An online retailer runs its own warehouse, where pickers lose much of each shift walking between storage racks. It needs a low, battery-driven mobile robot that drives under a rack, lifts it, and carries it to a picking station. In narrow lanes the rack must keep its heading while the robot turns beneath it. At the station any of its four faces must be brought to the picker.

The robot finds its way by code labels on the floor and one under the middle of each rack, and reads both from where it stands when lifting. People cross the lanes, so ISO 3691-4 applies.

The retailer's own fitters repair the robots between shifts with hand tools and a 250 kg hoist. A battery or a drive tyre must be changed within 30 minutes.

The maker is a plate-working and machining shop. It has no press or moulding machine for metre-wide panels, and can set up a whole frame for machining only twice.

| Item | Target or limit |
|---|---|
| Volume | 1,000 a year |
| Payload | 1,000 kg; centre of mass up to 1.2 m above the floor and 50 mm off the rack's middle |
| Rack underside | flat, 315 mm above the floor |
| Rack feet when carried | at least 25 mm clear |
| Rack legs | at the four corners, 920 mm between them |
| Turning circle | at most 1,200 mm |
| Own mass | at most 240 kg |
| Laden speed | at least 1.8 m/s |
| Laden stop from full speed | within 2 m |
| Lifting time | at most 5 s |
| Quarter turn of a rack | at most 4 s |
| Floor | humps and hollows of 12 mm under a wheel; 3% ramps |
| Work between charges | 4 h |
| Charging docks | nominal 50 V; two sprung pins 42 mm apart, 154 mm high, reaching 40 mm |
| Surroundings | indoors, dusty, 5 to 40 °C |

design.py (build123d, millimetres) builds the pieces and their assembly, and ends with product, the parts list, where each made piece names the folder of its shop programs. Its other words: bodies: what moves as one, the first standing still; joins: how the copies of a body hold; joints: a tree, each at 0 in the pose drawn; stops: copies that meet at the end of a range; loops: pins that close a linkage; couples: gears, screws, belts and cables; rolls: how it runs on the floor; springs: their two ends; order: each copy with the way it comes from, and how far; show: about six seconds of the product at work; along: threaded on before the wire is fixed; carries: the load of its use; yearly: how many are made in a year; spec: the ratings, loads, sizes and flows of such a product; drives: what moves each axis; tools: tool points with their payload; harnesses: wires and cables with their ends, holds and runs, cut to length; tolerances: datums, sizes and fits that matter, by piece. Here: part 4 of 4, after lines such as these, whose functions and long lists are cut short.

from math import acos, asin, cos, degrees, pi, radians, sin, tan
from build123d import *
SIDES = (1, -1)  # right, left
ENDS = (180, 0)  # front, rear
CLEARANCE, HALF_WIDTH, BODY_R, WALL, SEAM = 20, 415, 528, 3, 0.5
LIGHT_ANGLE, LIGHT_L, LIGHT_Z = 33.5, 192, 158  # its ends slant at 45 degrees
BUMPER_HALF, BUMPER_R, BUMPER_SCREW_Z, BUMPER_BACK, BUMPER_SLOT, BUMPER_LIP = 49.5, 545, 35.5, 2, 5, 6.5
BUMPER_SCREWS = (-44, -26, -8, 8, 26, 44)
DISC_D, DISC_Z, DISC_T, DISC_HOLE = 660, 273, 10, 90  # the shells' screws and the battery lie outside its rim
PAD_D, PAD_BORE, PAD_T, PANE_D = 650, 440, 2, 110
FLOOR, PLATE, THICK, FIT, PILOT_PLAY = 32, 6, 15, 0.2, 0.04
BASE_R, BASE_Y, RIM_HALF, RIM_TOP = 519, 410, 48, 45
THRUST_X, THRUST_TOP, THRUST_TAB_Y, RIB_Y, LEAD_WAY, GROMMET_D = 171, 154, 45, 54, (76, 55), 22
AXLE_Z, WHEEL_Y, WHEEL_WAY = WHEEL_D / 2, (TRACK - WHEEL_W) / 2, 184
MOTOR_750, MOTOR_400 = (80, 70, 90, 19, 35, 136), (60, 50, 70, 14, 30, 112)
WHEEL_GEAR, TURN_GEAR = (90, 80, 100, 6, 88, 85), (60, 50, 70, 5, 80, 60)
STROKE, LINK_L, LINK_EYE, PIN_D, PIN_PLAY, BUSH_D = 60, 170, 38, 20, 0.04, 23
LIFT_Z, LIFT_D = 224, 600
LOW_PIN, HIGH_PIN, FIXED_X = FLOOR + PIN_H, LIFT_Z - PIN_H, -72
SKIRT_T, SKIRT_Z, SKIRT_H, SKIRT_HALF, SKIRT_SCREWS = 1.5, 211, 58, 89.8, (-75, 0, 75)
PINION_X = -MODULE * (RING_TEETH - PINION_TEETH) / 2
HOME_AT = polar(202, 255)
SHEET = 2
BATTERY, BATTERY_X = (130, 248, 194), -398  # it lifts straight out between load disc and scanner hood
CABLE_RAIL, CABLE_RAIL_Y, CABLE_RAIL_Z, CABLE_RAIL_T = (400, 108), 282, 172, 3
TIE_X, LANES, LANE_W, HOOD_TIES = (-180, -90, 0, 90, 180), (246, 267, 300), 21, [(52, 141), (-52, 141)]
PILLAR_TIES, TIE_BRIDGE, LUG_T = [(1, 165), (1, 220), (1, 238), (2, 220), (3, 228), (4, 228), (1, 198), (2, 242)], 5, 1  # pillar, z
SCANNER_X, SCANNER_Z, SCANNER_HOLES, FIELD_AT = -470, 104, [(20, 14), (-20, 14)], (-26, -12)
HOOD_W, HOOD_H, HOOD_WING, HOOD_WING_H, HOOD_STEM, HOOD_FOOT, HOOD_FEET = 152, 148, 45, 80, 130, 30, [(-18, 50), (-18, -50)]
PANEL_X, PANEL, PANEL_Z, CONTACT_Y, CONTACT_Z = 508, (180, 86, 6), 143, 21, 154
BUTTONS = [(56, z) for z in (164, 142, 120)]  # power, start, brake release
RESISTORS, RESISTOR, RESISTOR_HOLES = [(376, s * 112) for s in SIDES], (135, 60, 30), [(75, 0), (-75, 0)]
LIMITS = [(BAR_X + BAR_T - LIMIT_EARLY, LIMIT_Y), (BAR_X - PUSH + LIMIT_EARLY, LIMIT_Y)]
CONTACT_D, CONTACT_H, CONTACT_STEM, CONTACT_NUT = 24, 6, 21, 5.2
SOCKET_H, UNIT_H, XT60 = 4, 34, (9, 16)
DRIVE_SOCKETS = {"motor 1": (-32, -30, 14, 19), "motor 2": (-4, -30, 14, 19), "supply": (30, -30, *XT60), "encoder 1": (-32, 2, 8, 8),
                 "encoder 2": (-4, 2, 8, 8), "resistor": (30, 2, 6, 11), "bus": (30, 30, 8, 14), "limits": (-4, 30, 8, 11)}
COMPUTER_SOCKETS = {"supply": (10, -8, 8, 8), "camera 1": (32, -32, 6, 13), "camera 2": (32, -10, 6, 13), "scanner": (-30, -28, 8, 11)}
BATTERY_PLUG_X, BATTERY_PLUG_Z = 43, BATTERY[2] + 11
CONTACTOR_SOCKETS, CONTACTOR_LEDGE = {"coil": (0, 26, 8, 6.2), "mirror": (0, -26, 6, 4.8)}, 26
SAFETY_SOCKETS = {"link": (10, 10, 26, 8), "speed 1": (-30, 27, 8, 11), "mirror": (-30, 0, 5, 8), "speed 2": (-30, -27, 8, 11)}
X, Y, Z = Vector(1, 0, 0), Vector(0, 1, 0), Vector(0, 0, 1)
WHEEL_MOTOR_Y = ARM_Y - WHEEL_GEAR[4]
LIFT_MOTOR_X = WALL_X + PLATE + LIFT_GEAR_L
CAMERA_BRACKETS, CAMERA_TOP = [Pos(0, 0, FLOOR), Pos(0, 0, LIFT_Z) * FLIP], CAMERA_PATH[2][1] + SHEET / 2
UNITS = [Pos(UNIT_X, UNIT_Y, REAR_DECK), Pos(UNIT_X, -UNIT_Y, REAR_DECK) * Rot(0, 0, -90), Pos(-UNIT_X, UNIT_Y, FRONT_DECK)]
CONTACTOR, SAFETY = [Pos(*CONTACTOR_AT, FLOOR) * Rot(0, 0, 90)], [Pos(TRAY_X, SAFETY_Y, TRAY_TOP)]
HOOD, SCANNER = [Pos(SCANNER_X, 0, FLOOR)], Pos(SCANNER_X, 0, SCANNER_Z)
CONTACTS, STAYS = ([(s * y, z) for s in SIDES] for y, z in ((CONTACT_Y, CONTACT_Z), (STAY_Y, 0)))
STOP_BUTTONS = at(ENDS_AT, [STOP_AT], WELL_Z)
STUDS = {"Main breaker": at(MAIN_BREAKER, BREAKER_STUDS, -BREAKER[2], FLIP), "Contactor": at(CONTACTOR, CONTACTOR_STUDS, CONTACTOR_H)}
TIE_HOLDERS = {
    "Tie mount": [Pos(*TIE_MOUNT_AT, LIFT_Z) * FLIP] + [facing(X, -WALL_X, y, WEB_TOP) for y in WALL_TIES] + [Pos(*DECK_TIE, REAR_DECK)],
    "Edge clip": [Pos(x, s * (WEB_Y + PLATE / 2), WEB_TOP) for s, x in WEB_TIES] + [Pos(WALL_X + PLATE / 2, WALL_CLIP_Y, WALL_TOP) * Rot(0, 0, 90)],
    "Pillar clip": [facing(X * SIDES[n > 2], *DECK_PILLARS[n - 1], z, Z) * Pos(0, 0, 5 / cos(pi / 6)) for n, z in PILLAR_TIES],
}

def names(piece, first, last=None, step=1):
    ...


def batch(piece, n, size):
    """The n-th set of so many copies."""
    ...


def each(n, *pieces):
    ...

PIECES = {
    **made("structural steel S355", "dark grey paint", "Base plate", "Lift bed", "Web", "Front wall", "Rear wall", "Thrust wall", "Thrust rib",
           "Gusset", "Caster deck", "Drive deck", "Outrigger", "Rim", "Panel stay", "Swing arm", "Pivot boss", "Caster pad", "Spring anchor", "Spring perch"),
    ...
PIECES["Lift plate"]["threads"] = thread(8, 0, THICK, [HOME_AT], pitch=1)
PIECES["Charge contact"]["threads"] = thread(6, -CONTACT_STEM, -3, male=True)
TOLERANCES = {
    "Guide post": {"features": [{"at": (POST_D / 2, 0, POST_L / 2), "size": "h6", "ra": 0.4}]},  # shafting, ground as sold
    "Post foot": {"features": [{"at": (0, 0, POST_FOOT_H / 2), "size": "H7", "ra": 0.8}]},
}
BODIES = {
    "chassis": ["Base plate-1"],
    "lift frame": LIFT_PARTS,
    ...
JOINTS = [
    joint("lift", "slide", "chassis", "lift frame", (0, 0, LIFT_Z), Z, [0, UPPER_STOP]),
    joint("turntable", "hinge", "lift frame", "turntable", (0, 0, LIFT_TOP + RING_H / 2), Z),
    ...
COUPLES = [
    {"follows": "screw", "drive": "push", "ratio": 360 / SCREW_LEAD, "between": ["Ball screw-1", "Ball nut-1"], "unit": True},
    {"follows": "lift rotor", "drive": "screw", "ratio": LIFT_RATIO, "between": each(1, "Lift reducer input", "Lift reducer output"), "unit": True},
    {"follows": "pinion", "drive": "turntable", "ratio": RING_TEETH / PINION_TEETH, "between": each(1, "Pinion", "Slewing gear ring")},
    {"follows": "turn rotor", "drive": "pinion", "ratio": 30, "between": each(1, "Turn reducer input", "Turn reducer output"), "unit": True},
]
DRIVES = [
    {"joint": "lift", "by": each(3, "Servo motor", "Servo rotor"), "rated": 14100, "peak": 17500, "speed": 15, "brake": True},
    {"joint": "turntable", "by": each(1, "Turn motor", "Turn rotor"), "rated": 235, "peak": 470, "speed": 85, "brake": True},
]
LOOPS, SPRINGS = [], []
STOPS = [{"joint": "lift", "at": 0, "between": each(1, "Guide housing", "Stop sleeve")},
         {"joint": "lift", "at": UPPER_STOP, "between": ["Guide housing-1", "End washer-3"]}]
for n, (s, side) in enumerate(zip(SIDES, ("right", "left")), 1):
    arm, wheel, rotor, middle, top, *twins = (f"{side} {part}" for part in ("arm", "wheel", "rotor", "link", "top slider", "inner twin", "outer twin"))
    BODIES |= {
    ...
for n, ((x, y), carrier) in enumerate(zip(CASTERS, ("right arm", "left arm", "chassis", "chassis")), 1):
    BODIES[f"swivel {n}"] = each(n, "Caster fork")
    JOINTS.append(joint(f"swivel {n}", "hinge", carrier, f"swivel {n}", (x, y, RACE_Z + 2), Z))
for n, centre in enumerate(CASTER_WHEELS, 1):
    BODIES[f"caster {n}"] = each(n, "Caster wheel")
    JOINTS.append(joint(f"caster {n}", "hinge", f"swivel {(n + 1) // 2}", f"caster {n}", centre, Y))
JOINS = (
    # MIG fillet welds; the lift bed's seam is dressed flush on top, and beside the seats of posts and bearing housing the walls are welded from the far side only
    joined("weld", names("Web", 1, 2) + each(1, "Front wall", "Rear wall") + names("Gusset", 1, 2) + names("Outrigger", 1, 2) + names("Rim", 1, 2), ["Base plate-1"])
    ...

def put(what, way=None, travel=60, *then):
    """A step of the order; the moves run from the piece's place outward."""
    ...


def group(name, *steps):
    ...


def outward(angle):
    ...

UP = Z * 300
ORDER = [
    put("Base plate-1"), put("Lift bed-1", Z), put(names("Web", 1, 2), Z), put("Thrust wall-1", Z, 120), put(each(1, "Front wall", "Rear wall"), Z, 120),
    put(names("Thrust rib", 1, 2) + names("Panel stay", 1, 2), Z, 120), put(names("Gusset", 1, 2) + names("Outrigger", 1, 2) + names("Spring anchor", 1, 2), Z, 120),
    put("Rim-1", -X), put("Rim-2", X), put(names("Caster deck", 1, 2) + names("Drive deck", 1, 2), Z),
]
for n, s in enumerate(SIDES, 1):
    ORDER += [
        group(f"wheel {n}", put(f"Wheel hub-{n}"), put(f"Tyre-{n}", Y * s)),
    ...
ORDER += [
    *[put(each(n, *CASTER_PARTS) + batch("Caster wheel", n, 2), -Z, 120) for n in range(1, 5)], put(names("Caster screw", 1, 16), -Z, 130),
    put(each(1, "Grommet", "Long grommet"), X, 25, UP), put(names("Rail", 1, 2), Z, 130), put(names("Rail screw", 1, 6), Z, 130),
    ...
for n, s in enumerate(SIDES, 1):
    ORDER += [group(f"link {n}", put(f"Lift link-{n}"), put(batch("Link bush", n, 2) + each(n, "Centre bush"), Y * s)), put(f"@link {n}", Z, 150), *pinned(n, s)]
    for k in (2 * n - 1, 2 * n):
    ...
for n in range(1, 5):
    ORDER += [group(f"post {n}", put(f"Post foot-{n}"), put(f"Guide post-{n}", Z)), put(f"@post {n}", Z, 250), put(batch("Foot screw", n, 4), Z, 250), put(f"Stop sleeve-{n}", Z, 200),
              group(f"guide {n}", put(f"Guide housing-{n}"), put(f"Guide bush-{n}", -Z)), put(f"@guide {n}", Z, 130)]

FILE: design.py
ORDER += [
    put("@camera 1", Z, 250), put(batch("Bracket screw", 1, 4), Z, 250), put(names("Brake resistor", 1, 2), Z, 250), put(names("Unit screw", 13, 16), Z, 250),
    group("tray", put("Control tray-1"), put(names("Clinch standoff", 1, 6) + names("Clinch nut", 1, 2), -Z),
          put("Control board-1", Z), put(names("Control board screw", 1, 6), Z)),
    put("@tray", Z, 150), put(batch("Deck screw", 2, 4), Z, 150),
    put(names("Servo drive", 1, 2) + each(1, "Contactor", "Computer", "Safety controller"), Z, 250), put("Aerial-1", Z),
    put(names("Unit screw", 1, 12) + names("Unit screw", 17, 20), Z, 250),
    put(names("Board spacer", 1, 4), Z), put("Power board-1", Z, 150), put(names("Power board screw", 1, 4), Z),
    put(names("Lower pillar", 1, 4), Z, 250), put(names("Cable rail", 1, 2), Z, 120),
    put(names("Upper pillar", 1, 4) + names("Deck pillar", 1, 2) + names("Front pillar", 1, 2), Z, 180),
    put(names("Edge clip", 1, 10) + each(4, "Tie mount"), Z, 160), put(names("Pillar clip", 1, 4) + names("Pillar clip", 7, 8), X, 14, UP),
    put(names("Pillar clip", 5, 6), -X, 14, UP), put(names("Tie mount", 2, 3), X, 10, UP),
    group("charge panel", put("Charge panel-1"), put(names("Charge contact", 1, 2) + names("Panel button", 1, 2) + each(1, "Release button"), X),
          put(names("Contact nut", 1, 2) + names("Button nut", 1, 3), -X), put("Main breaker-1", -X), put(names("Breaker screw", 1, 2), X)),
    put("@charge panel", X, 90), put(names("Panel screw", 1, 4), X),
    group("scanner", put("Scanner hood-1"), put("Scanner-1", -X), put(names("Scanner screw", 1, 2), X)),
    put("Battery pan-1", Z, 250), put(names("Floor screw", 1, 4), Z, 250), put("@scanner", Z, 160), put(names("Bracket screw", 9, 10), Z, 160),
    put(names("Terminal nut", 1, 2), -X, 10, -Y * 30, UP), put(names("Terminal nut", 5, 6), Z, 55, Y * 50, UP),
    group("lift frame", put("Lift plate-1"),
          put(each(1, "Turn reducer", "Turn reducer output", "Turn reducer input"), -Z), put(names("Turn reducer screw", 1, 4), Z),
          put(each(1, "Turn motor", "Turn rotor"), -Y, 120), put(names("Turn motor screw", 1, 4), -Y, 140),
          put("Pinion-1", Z), put("Pinion washer-1", Z), put("Pinion screw-1", Z), put(names("Dowel", 5, 8), -Z),
          put("@camera 2", -Z, 90), put(batch("Bracket screw", 2, 4), -Z, 90), put("Home sensor-1", -Z), put(each(1, "Sensor nut", "Tie mount"), -Z)),
    put("@lift frame", Z, 160), put(names("Block screw", 1, 8), Z), put(names("Guide screw", 1, 22), Z),
    put(names("End washer", 3, 6), Z), put(names("End screw", 3, 6), Z),
    group("slewing ring", put(each(1, "Slewing outer ring", "Slewing gear ring")), put(names("Dowel", 9, 10), -Z)),
    put("@slewing ring", Z), put(names("Ring screw", 1, 12), Z),
    put(names("Contact nut", 3, 4), -X, 15, UP), put(names("Terminal nut", 3, 4), -X, 10, UP),
]
for n, end in enumerate(ENDS, 1):
    ORDER += [
        put(f"Skirt-{n}", outward(end), 2, UP), *[put(screw, outward(end + a), 20) for screw, a in zip(batch("Skirt screw", n, 3), SKIRT_SCREWS)],
    ]
for n, end in enumerate(ENDS, 1):
    lights = [(k, outward(end + s * LIGHT_ANGLE)) for k, s in enumerate(SIDES, 2 * n - 1)]
    ORDER += [
        *[group(f"bracket {k}", put(f"Fascia bracket-{k}"), put(batch("Cover nut", 4 + k, 2), Z)) for k, _ in lights],
        group(f"fascia {n}", put(f"Fascia-{n}"), put(f"Reflector-{n}", outward(end)), *[put(f"@bracket {k}", Y * s) for (k, _), s in zip(lights, SIDES)],
              *[put(what, -way) for k, way in lights for what in (f"Lens-{k}", f"Light board-{k}", batch("Light screw", k, 2))]),
        put(f"@fascia {n}", outward(end), 300), put(batch("Cover screw", 2 + n, 4), -Z), put(f"Bumper rail-{n}", outward(end), 200),
        *[put(screw, outward(end + a)) for screw, a in zip(batch("Bumper screw", n, 6), BUMPER_SCREWS)], put(f"Safety edge-{n}", outward(end), 200),
    ]
ORDER += [group("disc", put("Load disc-1"), put("Camera window-1", -Z)), put("@disc", Z), put(names("Disc screw", 1, 12), Z), put("Friction pad-1", Z),
          put("Battery-1", Z, 300), group("strap", put("Battery clamp-1"), put("Battery cushion-1", -Z, 140)), put("@strap", Z, 200), put(batch("Deck screw", 1, 4), Z, 200)]
for n, end in enumerate(ENDS, 1):
    ORDER += [group(f"shell {n}", put(f"Shell-{n}"), put(f"Stop button-{n}", Z), put(f"Stop button nut-{n}", -Z), put(batch("Rubber washer", n, 4), -Z)),
              put(f"@shell {n}", outward(end), 160, UP), put(batch("Shell screw", n, 4), Z)]
for n, end in enumerate(ENDS, 1):
    ORDER += [group(f"side {n}", put(f"Side frame-{n}"), put(batch("Cover nut", n, 4), Z), put(each(n, "Side panel", "Sill"), outward(end + 90))),
              put(f"@side {n}", outward(end + 90)), put(batch("Cover screw", n, 4), -Z)]

# Plugs of the boards: their places on the board, and their nets from pin 1
POWER_PLUGS = {"J1": (-33, 36), "J2": (-10.5, 46), "J3": (36, 32), "J4": (36, 10), "J5": (36, -12), "J6": (38, -35), "J7": (24, -44)}
CONTROL_PLUGS = {"J1": (-40, -60), "J2": (-40, 52), "J3": (30, 72), "J4": (-22, -73), "J5": (38, 0), "J6": (22, -73)}
SERVICE_PINS = ["+24V", "GND", "COIL", "PRECHARGE", "SENSE", "DOCKED"]
BUS_PINS = ["LOGIC_24V", "GND", "CANH", "CANL", "STO_A", "STO_B", "RUN", "RELEASE"]
FRONT_PINS = ["LOOP_A0", "LOOP_A1", "LOOP_B0", "LOOP_B1", "LOOP_A1", "LOOP_A2", "LOOP_B1", "LOOP_B2", "LAMP_24V", "LIGHT", "LAMP_24V", "LIGHT",
              "PC_24V", "GND", "CANH", "CANL", "WAKE1", "WAKE2", "CANH", "CANL", "FIELD_A", "FIELD_B"]
REAR_PINS = ["LOOP_A2", "LOOP_A3", "LOOP_B2", "LOOP_B3", "LOOP_A3", "LOOP_A4", "LOOP_B3", "LOOP_B4", "LAMP_24V", "LIGHT", "LAMP_24V", "LIGHT",
             "WAKE1", "WAKE2", "LOGIC_24V", "RESET", "BRAKE_24V", "KEY"]
SAFETY_PINS = ["LOGIC_24V", "GND", "LOOP_A0", "LOOP_B0", "LOOP_A4", "LOOP_B4", "FIELD_A", "FIELD_B", "RESET", "RELEASE", "ARM", "RUN", "STO_A", "STO_B", "COIL", "KEY"]


def end(on, by, point, out, row=None, **more):
    return {"on": on, "by": by, "at": point, "out": out, **({"row": row} if row else {}), **more}


def plug(board, ref):
    return {"board": board, "ref": ref, "keyed": f"marked {ref}"}


def socket(on, place, sockets, name, by):
    return end(on, by, (place * Pos(*sockets[name][:2], UNIT_H + SOCKET_H)).position, Z, Plane(place).y_dir, keyed=f"marked {name}")


def drive(n, name, by):
    return socket(f"Servo drive-{n}", UNITS[n - 1], DRIVE_SOCKETS, name, by)


def computer(name, by):
    return socket("Computer-1", UNITS[2], COMPUTER_SOCKETS, name, by)


def safety(name, by):
    return socket("Safety controller-1", SAFETY[0], SAFETY_SOCKETS, name, by)


def contactor(name, by):
    return end("Contactor-1", by, (CONTACTOR[0] * Pos(*CONTACTOR_SOCKETS[name][:2], CONTACTOR_LEDGE + SOCKET_H)).position, Z, Y)


def pack(by, side):
    return end("Battery-1", by, (BATTERY_X + BATTERY_PLUG_X, 30 * side, FLOOR + SHEET + BATTERY_PLUG_Z), Y * side, X, after="Deck screw-1")


def stud(piece, n, out):
    place = STUDS[piece][n - 1]
    return end(f"{piece}-1", "ring M5", place.position, out, Plane(place).z_dir)


def contact(n):
    return end(f"Contact nut-{n}", "ring M6", (PANEL_X - CONTACT_NUT, *CONTACTS[n - 1]), Z, -X)


def tie(on, point, along):
    return {"tie": on, "at": point, "along": along}


def rail_tie(side, x, lane, high):
    return tie(f"Cable rail-{SIDES.index(side) + 1}", (x, side * LANES[lane], CABLE_RAIL_Z + CABLE_RAIL_T + high), X)


def held(piece, n, bundle):
    place = TIE_HOLDERS[piece][n - 1]
    return tie(f"{piece}-{n}", (place * Pos(0, 0, TIE_BRIDGE + bundle / 2 + 0.3)).position, Plane(place).y_dir)


def branch(point, along):
    return {"at": point, "along": along}


def harness(name, ends, runs, holds=None, after="Ring screw-1", **content):
    return {"name": name, "after": after, "ends": ends, "holds": holds or {}, "runs": runs, **content}


def covered(cover, *via):
    return {"via": list(via), "cover": cover}


COLOURS = {"24V": "red", "GND": "black", "CANH": "yellow", "CANL": "green", "LIGHT": "blue", "LOOP_A": "orange", "LOOP_B": "violet"}


def signals(nets, board, first, count, to, amps=0.1, size="AWG24"):
    """Wires from so many pins of a board's plug to pins 1 onward of another end."""
    colour = lambda net: next((name for key, name in COLOURS.items() if key in net), "white")
    return [[net, f"{board}.{first + k}", f"{to}.{k + 1}", f"{size} {colour(net)}", amps] for k, net in enumerate(nets[first - 1:first - 1 + count])]


def motor_wires(size, amps):
    return ([[phase, f"motor.{k}", f"power.{k}", f"{size} silicone {colour}", amps] for k, (phase, colour) in enumerate(zip("UVW", ("brown", "black", "grey")), 1)]
            + [["BRAKE+", "motor.4", "power.4", "AWG16 silicone red", 0.5], ["BRAKE-", "motor.5", "power.5", "AWG16 silicone blue", 0.5]])


def cable(kind, d, start, to, nets, first=1, amps=0.1):
    colours = ("brown", "blue", "yellow", "green", "white", "grey", "pink", "red")
    return {"kind": kind, "d": d, "from": start, "to": to, "cores": [[net, str(k + 1), str(k + first), colours[k], amps] for k, net in enumerate(nets)]}


ENCODER = cable("4x0.14 screened twisted-pair robot cable", 3.8, "encoder", "feedback", ("+5V", "0V", "DATA+", "DATA-"))
SPEED = cable("6x0.14 screened twisted-pair robot cable", 4.2, "encoder", "monitor", ("+5V", "0V", "SIN+", "SIN-", "COS+", "COS-"))
PLUS, MINUS, SENSOR_CABLE = "AWG12 silicone red", "AWG12 silicone black", "3x0.14 flex robot cable"
MAIN_PLUS, MAIN_MINUS, MAIN_AMPS = "8 mm2 silicone red", "8 mm2 silicone black", 40


def bumper_plug(n, side, mates):
    """Half of the inline pair; it is slim enough to pass the rim's hole."""
    way, across = outward(ENDS[n - 1]), outward(ENDS[n - 1] - 90)
    return {"by": "M5 4", "at": way * 492 + across * 85 + Z * 45, "out": across * side, "mates": mates}


def bumper_lead(n, loom, pins):
    way = outward(ENDS[n - 1])
    ends = {"edge": end(f"Safety edge-{n}", "lead", way * (BASE_R - 4) + Z * BUMPER_SCREW_Z, -way, Y, pitch=1.4), "plug": bumper_plug(n, -1, f"{loom}.bumper")}
    return harness(f"Bumper lead {n}", ends, [["edge", 80, "plug"]], after="Safety edge-2", wires=signals(pins[4:], "edge", 1, 4, "plug", size="AWG26"))


def end_fittings(n):
    """Stop button, bumper and lights of the front (1) or the rear (2)."""
    return {"stop": end(f"Stop button-{n}", "Micro-Fit 2x2", STOP_BUTTONS[n - 1].position - Z * 30, -Z, X),
            "bumper": bumper_plug(n, 1, f"Bumper lead {n}.plug"),
            "right light": plug(f"Light board-{n + 1}", "J1"), "left light": plug(f"Light board-{3 * n - 2}", "J1")}


def end_wires(pins):
    return signals(pins, "board", 1, 4, "stop") + signals(pins, "board", 5, 4, "bumper", size="AWG26") + signals(pins, "board", 9, 2, "right light") + signals(pins, "board", 11, 2, "left light")


# Supply rails
#   VBAT   50 V, 40 A: battery (56 V when full), first pole of the 45 A breaker on the rear panel, power board J1, in 8 mm2 silicone wire (65 A).
#          The charge contacts join it through the breaker's second pole, fuse F3 (25 A) and an ideal diode: they are dead off the dock,
#          and feed a robot whose pack is flat. Off or tripped, the breaker parts the robot from pack and dock alike.
#   VBUS   50 V, 40 A: VBAT through the contactor, precharged by K1; fuses F1 and F2 (30 A) feed drives 1 and 2 by the power loom.
#          A drive draws 19 A at a wheel's rated power and limits its draw to 25 A, which gives the wheel's peak torque up to 0.8 m/s.
#          At 57 V each drive's chopper puts 28.5 A into its own 2 ohm resistor: 3.25 kW in all, for the 3 kW and 2.6 kJ of a laden stop that the pack refuses.
#   +24V   3 A, from the power board's converter through F5. Control board fuses: F1 (1 A) safety controller, coil and the drives' logic,
#          F2 (1.5 A) computer and scanner, F3 (0.5 A) lights and sounder, F4 (1.5 A) brake release.
#          Each drive makes the 24 V for its brakes from VBUS.
#   +5V    0.5 A a port, from the computer to the cameras, and from the drives and the safety controller to the encoders.
# Drive 1: right wheel and lift motors with their brakes and encoders, both limit sensors, a braking resistor; each on its own lead.
# Drive 2: left wheel and turntable motors with their brakes and encoders, home sensor, a braking resistor.
# Stop buttons and bumpers (two pulsed series loops) and the scanner's two field outputs reach the safety controller by the front and rear loom.
#   It drops RUN at once, so that the drives brake at their peak torque, 1.7 m/s2 laden. The field is set for 1.6 m/s2 and 1.4 m,
#   which the tyres pass under the tallest rack at a friction of 0.6.
#   After 1.5 s it drops torque enable and contactor, and the brakes close. Only the start button resets a stop by button or bumper.
# It closes the contactor only on ARM, 24 V from the control board once the bus is precharged, and only if the mirror contact, which it reads
#   through the power loom, has shown the contactor open.
# The speed leads bring it both wheels' sin/cos tracks. It stops the robot above 0.1 m/s in reverse, and above 0.3 m/s at the bumpers' ends
#   (ISO 3691-4's limit without a field) in a turn on the spot, where the round ends run along their own circle.
# The release key switch feeds the wheel brakes from +24V through the safety controller's relay (KEY to RELEASE), so that the robot can be pushed.
#   The relay closes only with torque off and both stop loops whole, and opens above 0.3 m/s; letting go of the key also closes the brakes.
HARNESSES = [
    harness("Battery leads",
            {"battery": pack("SB50", -1), "board": plug("Power board-1", "J1"), "line": stud("Main breaker", 1, -Y), "load": stud("Main breaker", 2, -Y)},
            [["battery", 135, "pillar", 110, "fork"], ["fork", 135, (-362, -240, 208), "board"],
             covered("sleeve", "fork", 185, (-295, -318, 212), (-240, -304, 188), "t1", 91, "t2", 91, "t3", 91, "t4", 91, "t5", 120, (228, -304, 168), "wall",
                     195, (365, -312, 140), (400, -290, 138), "deck", 100, "web"),
             ["web", 110, "line"], ["web", 100, "load"]],
            {"pillar": held("Pillar clip", 6, 12), "fork": branch((-325, -280, 222), Y), **{f"t{k}": rail_tie(-1, x, 2, 7) for k, x in enumerate(TIE_X, 1)},
             "wall": held("Edge clip", 10, 13), "deck": held("Tie mount", 4, 13), "web": held("Edge clip", 8, 13)}, "Bracket screw-9",
            wires=[["PACK", "battery.1", "line.1", MAIN_PLUS, MAIN_AMPS], ["GND", "battery.2", "board.1", MAIN_MINUS, MAIN_AMPS], ["VBAT", "load.1", "board.2", MAIN_PLUS, MAIN_AMPS]]),
    harness("Main contactor leads", {"board": plug("Power board-1", "J2"), "in": stud("Contactor", 1, -X), "out": stud("Contactor", 2, -X)},
            [["board", 195, (-325, -200, 188), (-285, -203, 172), (-265, -235, 150), "wall"], ["wall", 130, "in"], ["wall", 130, "out"]], {"wall": held("Tie mount", 2, 12)}, "Bracket screw-9",
            wires=[["VBAT", "board.1", "in.1", MAIN_PLUS, MAIN_AMPS], ["VBUS", "board.2", "out.1", MAIN_PLUS, MAIN_AMPS]]),
    harness("Main coil lead", {"board": plug("Power board-1", "J7"), "coil": contactor("coil", "JST XH 2")},
            [covered("twisted", "board", 110, (-285, -294, 158), "wall", 150, (-240, -275, 88), (-195, -262, 105), "coil")],
            {"wall": held("Tie mount", 3, 2.8)}, "Bracket screw-9", wires=signals(["COIL", "GND"], "board", 1, 2, "coil", 0.13)),
    harness("Power loom",
            {**{ref: plug("Power board-1", ref) for ref in ("J3", "J4", "J5", "J6")}, "drive 1": drive(1, "supply", "XT60"), "drive 2": drive(2, "supply", "XT60"),
             "control": plug("Control board-1", "J1"), "minus": contact(1), "plus": stud("Main breaker", 3, Z),
             "mirror": contactor("mirror", "JST PH 2"), "monitor": safety("mirror", "Micro-Fit 2x1")},
            [*[[ref, 120, "front"] for ref in ("J3", "J4", "J5", "J6")], covered("braid", "front", 51, "t1", 91, "t2", 91, "t3", 91, "t4", 91, "t5", 51, "rear"), ["rear", 100, "drive 2"],
             covered("braid", "rear", 160, (295, -245, 218), "left pillar", 29, "tray"), ["tray", 150, "control"],
             covered("twisted", "tray", 215, (370, -40, 228), "dock"), ["dock", 105, (485, 18, 205), "minus"], ["dock", 75, (465, -22, 214), "plus"],
             covered("twisted", "front", 215, (-235, -260, 150), (-150, -250, 130), "mirror"), covered("twisted", "tray", 75, "monitor"),
             covered("twisted", "tray", 345, (335, 0, 222), "right pillar", 100, "drive 1")],
            {"front": branch((-228, -267, 188), X), **{f"t{k}": rail_tie(-1, x, 1, 8.5) for k, x in enumerate(TIE_X, 1)}, "rear": branch((228, -267, 190), X),
             "left pillar": held("Pillar clip", 4, 12.5), "tray": branch((318, -150, 220), Y), "dock": branch((440, -5, 218), X), "right pillar": held("Pillar clip", 2, 9.2)},
            wires=[["DRIVE1", "J3.2", "drive 1.2", PLUS, 19], ["GND", "J3.1", "drive 1.1", MINUS, 19], ["DRIVE2", "J4.2", "drive 2.2", PLUS, 19],
                   ["GND", "J4.1", "drive 2.1", MINUS, 19], ["DOCK", "J5.2", "plus.1", PLUS, 20], ["GND", "J5.1", "minus.1", MINUS, 20],
                   *signals(["MIRROR_OUT", "MIRROR_IN"], "monitor", 1, 2, "mirror"), *signals(SERVICE_PINS, "J6", 1, 6, "control", 2.5, "AWG20")]),
    harness("Safety lead", {"board": plug("Control board-1", "J6"), "unit": safety("link", "Micro-Fit 2x8") | {"row": X}},
            [covered("yellow sleeve", "board", 110, (392, -60, 220), "unit")], wires=signals(SAFETY_PINS, "board", 1, 16, "unit", 1)),
    harness("Front loom",
            {"board": plug("Control board-1", "J2"), **end_fittings(1), "computer": computer("supply", "Micro-Fit 2x2"),
             "field": end("Scanner-1", "Micro-Fit 2x2", (SCANNER * Pos(*FIELD_AT)).position, -Z, X), "battery": pack("Micro-Fit 2x2", 1)},
            [covered("grey braid", "board", 135, (335, 125, 228), "rear pillar", 215, (280, 255, 215), "t5", 91, "t4", 91, "t3", 91, "t2", 91, "t1", 60, "deck"), covered("twisted", "deck", 128, (-300, 256, 188), "computer"),
             covered("grey braid", "deck", 165, (-300, 240, 228), "front pillar", 38, "pack"), covered("twisted", "pack", 125, (-348, 110, 242), "battery"),
             covered("grey braid", "pack", 147, (-400, 142, 214), "right"), ["right", 165, (-428, 185, 178), "right light"], covered("sleeve", "right", 175, (-482, 136, 95), "bumper"),
             covered("twisted", "right", 260, (-478, 105, 110), (-496, 40, 60), "field"),
             covered("grey braid", "right", 90, "h1", 110, "h2", 60, "left"), ["left", 85, (-440, -142, 172), "stop"], ["left", 280, (-410, -215, 178), (-362, -285, 172), "left light"]],
            {"rear pillar": held("Pillar clip", 3, 8.1), **{f"t{k}": rail_tie(1, x, 1, 4.8) for k, x in enumerate(TIE_X, 1)}, "deck": branch((-235, 267, 186), X),
             "front pillar": held("Pillar clip", 5, 7.3), "pack": branch((-325, 145, 230), (X + Y).normalized()), "right": branch((-459, 135, 195), X),
             **{f"h{k}": tie("Scanner hood-1", (SCANNER_X + 1, y, FLOOR + HOOD_H + 3), Y) for k, (y, _) in enumerate(HOOD_TIES, 1)}, "left": branch((-472, -110, 180), Y)},
            wires=end_wires(FRONT_PINS) + signals(FRONT_PINS, "board", 13, 4, "computer", 0.8) + signals(FRONT_PINS, "board", 17, 4, "battery")
            + signals(FRONT_PINS, "board", 21, 2, "field")),
    harness("Rear loom",
            {"board": plug("Control board-1", "J5"), **end_fittings(2),
             **{name: end(button, "JST PH 2", (PANEL_X + PANEL[2] - 22, *place), -X, Y, keyed=f"marked {name}")
                for name, button, place in zip(("power", "start", "release"), names("Panel button", 1, 2) + names("Release button", 1), BUTTONS)}},
            [["board", 55, "right"], ["board", 105, (445, 20, 198), "left"], ["right", 90, (432, 125, 180), "stop"],
             ["right", 80, (462, 85, 170), "power"], ["right", 100, (460, 88, 152), "start"], ["right", 120, (456, 90, 135), "release"],
             ["right", 130, "right web", 290, (440, 215, 150), (395, 275, 180), (360, 300, 178), "right light"], covered("sleeve", "left", 250, (485, -60, 196), (482, -105, 170), (482, -134, 80), "bumper"),
             ["left", 180, (476, -60, 196), (476, -105, 165), "left web", 125, (450, -190, 140), (426, -205, 162), "left light"]],
            {"right": branch((440, 70, 188), Y), "left": branch((478, -20, 200), Y), "right web": held("Edge clip", 6, 2.8), "left web": held("Edge clip", 7, 2.8)}, "Safety edge-2",
            wires=end_wires(REAR_PINS) + signals(REAR_PINS, "board", 13, 2, "power") + signals(REAR_PINS, "board", 15, 2, "start")
            + signals(REAR_PINS, "board", 17, 2, "release", 1)),
    bumper_lead(1, "Front loom", FRONT_PINS), bumper_lead(2, "Rear loom", REAR_PINS),
    *[harness(f"Bus cable {n}", {"board": plug("Control board-1", f"J{n + 2}"), "drive": drive(n, "bus", "Micro-Fit 2x4")}, [["board", *way, "drive"]],
              cables=[cable("8x0.25 twisted-pair cable", 5.8, "board", "drive", BUS_PINS, amps=1)])
      for n, way in ((1, (230, (398, 160, 212), (380, 240, 215))), (2, (310, (362, -100, 232), (370, -220, 220))))],
    *[harness(f"Resistor lead {n}", {"resistor": end(f"Brake resistor-{n}", "lead", (x + RESISTOR[0] / 2, y, FLOOR + 20), X, Y, pitch=4), "drive": drive(n, "resistor", "XT30")},
              [covered("twisted", "resistor", 105, (x + 84, y, 85), "web", *way, "drive")], {"web": held("Edge clip", clip, 5.6)},
              wires=[[net, f"resistor.{k}", f"drive.{k}", "AWG16 silicone white", 10] for k, net in enumerate(("DUMP+", "DUMP-"), 1)])
      for n, (x, y), clip, way in zip((1, 2), RESISTORS, (3, 9), ((180, (412, 215, 172)), (230, (440, -205, 140), (395, -262, 195))))],
    harness("Dock link", {"contact": contact(2), "breaker": stud("Main breaker", 4, (Y + Z).normalized())}, [["contact", 90, (484, -14, 182), "breaker"]],
            wires=[["CONTACT", "contact.1", "breaker.1", PLUS, 20]]),
    *[harness(f"Speed lead {n}", {"encoder": end(f"Servo motor-{n}", "lead", (WHEEL_GEAR[5] + 108, s * WHEEL_MOTOR_Y, AXLE_Z + 54), Z),
                                  "monitor": safety(f"speed {n}", "Micro-Fit 2x3")}, [["encoder", *loop, "pillar", *way, "monitor"]],
              {"pillar": held("Pillar clip", 6 + n, 4.2)}, cables=[SPEED])
      for n, s, loop, way in ((1, 1, (185, (235, 222, 200), (295, 218, 205)), (300, (326, 20, 200), (342, -50, 228))),
                              (2, -1, (200, (235, -226, 205), (295, -222, 236)), (100, (338, -135, 232))))],
    harness("Limit leads", {**{f"limit {n}": end(f"Limit sensor-{n}", "lead", (x, y + 6, FLOOR + 6.5), Y) for n, (x, y) in enumerate(LIMITS, 1)}, "drive": drive(1, "limits", "Micro-Fit 2x3")},
            [["limit 1", 95, (158, 72, 54), "wall"], ["limit 2", 170, (80, 60, 37), (125, 64, 37), (163, 78, 54), "wall"],
             covered("sleeve", "wall", 255, (282, *LEAD_WAY), (298, 110, 110), "pillar", 145, (322, 235, 205), "drive")], {"wall": branch((200, *LEAD_WAY), X), "pillar": held("Pillar clip", 1, 6.2)}, "Bracket screw-9",
            cables=[cable(SENSOR_CABLE, 2.8, f"limit {n}", "drive", ("+24V", "GND", f"LIMIT{n}"), 3 * n - 2) for n in (1, 2)]),
    harness("Lift motor lead", {"motor": end("Servo motor-3", "lead", (LIFT_MOTOR_X + 108, 54, LOW_PIN), Y, Z, pitch=4.7), "power": drive(1, "motor 2", "Mega-Fit 2x3")},
            [covered("orange braid", "motor", 120, "web", 210, (415, 192, 180), (365, 200, 210), "power")], {"web": held("Edge clip", 4, 11.3)}, wires=motor_wires("AWG12", 19)),
    harness("Lift encoder lead", {"encoder": end("Servo motor-3", "lead", (LIFT_MOTOR_X + 126, 54, LOW_PIN), Y), "feedback": drive(1, "encoder 2", "Micro-Fit 2x2")},
            [["encoder", 120, "web", 230, (425, 215, 180), (365, 240, 202), "feedback"]], {"web": held("Edge clip", 5, 3.8)}, cables=[ENCODER]),
    *[harness(f"Wheel motor lead {n}", {"motor": end(f"Servo motor-{n}", "lead", (WHEEL_GEAR[5] + 126, s * WHEEL_MOTOR_Y, AXLE_Z + 54), Z, Y, pitch=4.7),
                                        "power": drive(n, "motor 1", "Mega-Fit 2x3")},
              [covered("orange braid", "motor", 150, (260, s * 216, 205), "power")], wires=motor_wires("AWG12", 19)) for n, s in enumerate(SIDES, 1)],
    *[harness(f"Wheel encoder lead {n}", {"encoder": end(f"Servo motor-{n}", "lead", (WHEEL_GEAR[5] + 108, s * (WHEEL_MOTOR_Y - 12), AXLE_Z + 54), Z),
                                          "feedback": drive(n, "encoder 1", "Micro-Fit 2x2")}, [["encoder", *way, "feedback"]], cables=[ENCODER])
      for n, s, way in ((1, 1, (188, (235, 198, 192), (285, 236, 200))), (2, -1, (205, (235, -196, 192), (315, -198, 202))))],
    harness("Turntable leads",
            {"motor": end("Turn motor-1", "lead", (PINION_X - 6, -TURN_GEAR[5] - MOTOR_400[5], 181), -Y, X, pitch=3.2),
             "encoder": end("Turn motor-1", "lead", (PINION_X + 11, -TURN_GEAR[5] - MOTOR_400[5], 181), -Y), "home": end("Home sensor-1", "lead", (*HOME_AT, LIFT_Z - 7), -Z),
             "power": drive(2, "motor 2", "Mega-Fit 2x3"), "feedback": drive(2, "encoder 2", "Micro-Fit 2x2"), "input": drive(2, "limits", "Micro-Fit 2x3")},
            [covered("orange braid", "motor", 225, (-125, -240, 188), "t1"), ["encoder", 200, (-110, -220, 186), "t1"], ["t1", 91, "t2"], ["home", 200, (-10, -212, 180), "t2"],
             covered("orange braid", "t2", 91, "t3", 49, "fork"), ["fork", 110, (280, -246, 200), "power"], ["fork", 150, (310, -234, 205), "feedback"], ["fork", 180, (330, -260, 205), "input"]],
            {**{f"t{k}": rail_tie(-1, x, 0, 6) for k, x in enumerate(TIE_X[2:], 1)}, "fork": branch((228, -246, 186), X)},
            wires=motor_wires("AWG16", 10), cables=[ENCODER, cable(SENSOR_CABLE, 2.8, "home", "input", ("+24V", "GND", "HOME"))]),
    harness("Scanner lead", {"scanner": end("Scanner-1", "lead", (SCANNER_X - 16, 12, SCANNER_Z), -Z), "computer": computer("scanner", "Micro-Fit 2x3")},
            [["scanner", 180, (-482, 70, 78), "web", 160, (-410, 205, 175), "computer"]], {"web": held("Edge clip", 1, 4.5)},
            cables=[cable("6x0.14 twisted-pair cable", 4.5, "scanner", "computer", ("+24V", "GND", "TX+", "TX-", "RX+", "RX-"), amps=0.2)]),
    *[harness(f"Camera cable {n}", {"camera": end(f"Camera-{n}", "USB-C", (CAMERA_BRACKETS[n - 1] * Pos(-20, 0, CAMERA_TOP - SHEET - 14)).position, -X, Y),
                                    "computer": computer(f"camera {n}", "USB-A")}, [["camera", *way, "computer"]], holds,
              cables=[{"kind": "flex USB cable", "d": 3.5, "from": "camera", "to": "computer", "amps": 0.4}])
      for n, way, holds in ((1, (245, (-110, 15, 82), (-155, 85, 100), "web", 225, (-230, 200, 170), (-280, 215, 210)), {"web": held("Edge clip", 2, 3.5)}),
                            (2, (180, (-105, 25, 182), "mount", 235, (-100, 180, 195), (-115, 238, 184), "rail", 160, (-275, 242, 208)),
                             {"mount": held("Tie mount", 1, 3.5), "rail": rail_tie(1, TIE_X[0], 0, 2.1)}))],
]

LOAD_FACE = DISC_Z + DISC_T + PAD_T
product = {
    "name": "Shelf-lifting warehouse robot, 1000 kg",
    "yearly": 1000,
    "pieces": PIECES,
    "bodies": BODIES,
    "tolerances": TOLERANCES,
    "joins": JOINS,
    "joints": JOINTS,
    "loops": LOOPS,
    "couples": COUPLES,
    "stops": STOPS,
    "springs": SPRINGS,
    "drives": DRIVES,
    "tools": [{"on": "Load disc-1", "at": (0, 0, LOAD_FACE), "payload_kg": 1000}],
    "carries": [{"on": ["Friction pad-1"], "newtons": 9810}],
    "rolls": {"along": -X, "wheels": [["right wheel", "Tyre-1"], ["left wheel", "Tyre-2"], *[[f"caster {n}", f"Caster wheel-{n}"] for n in range(1, 9)]]},
    "harnesses": HARNESSES,
    "order": ORDER,
    "show": [{"move": {"roll": 500}, "seconds": 1.2}, {"light": True, "seconds": 0.3}, {"move": {"lift": STROKE}, "seconds": 1.4},
             {"move": {"turntable": 180}, "seconds": 1.4}, {"move": {"roll": 0}, "seconds": 1.2}, {"move": {"lift": 0}, "seconds": 1}],
    "spec": {"size": [2 * BUMPER_R, 2 * HALF_WIDTH, LOAD_FACE], "grams": 195000, "volts": 50},
}
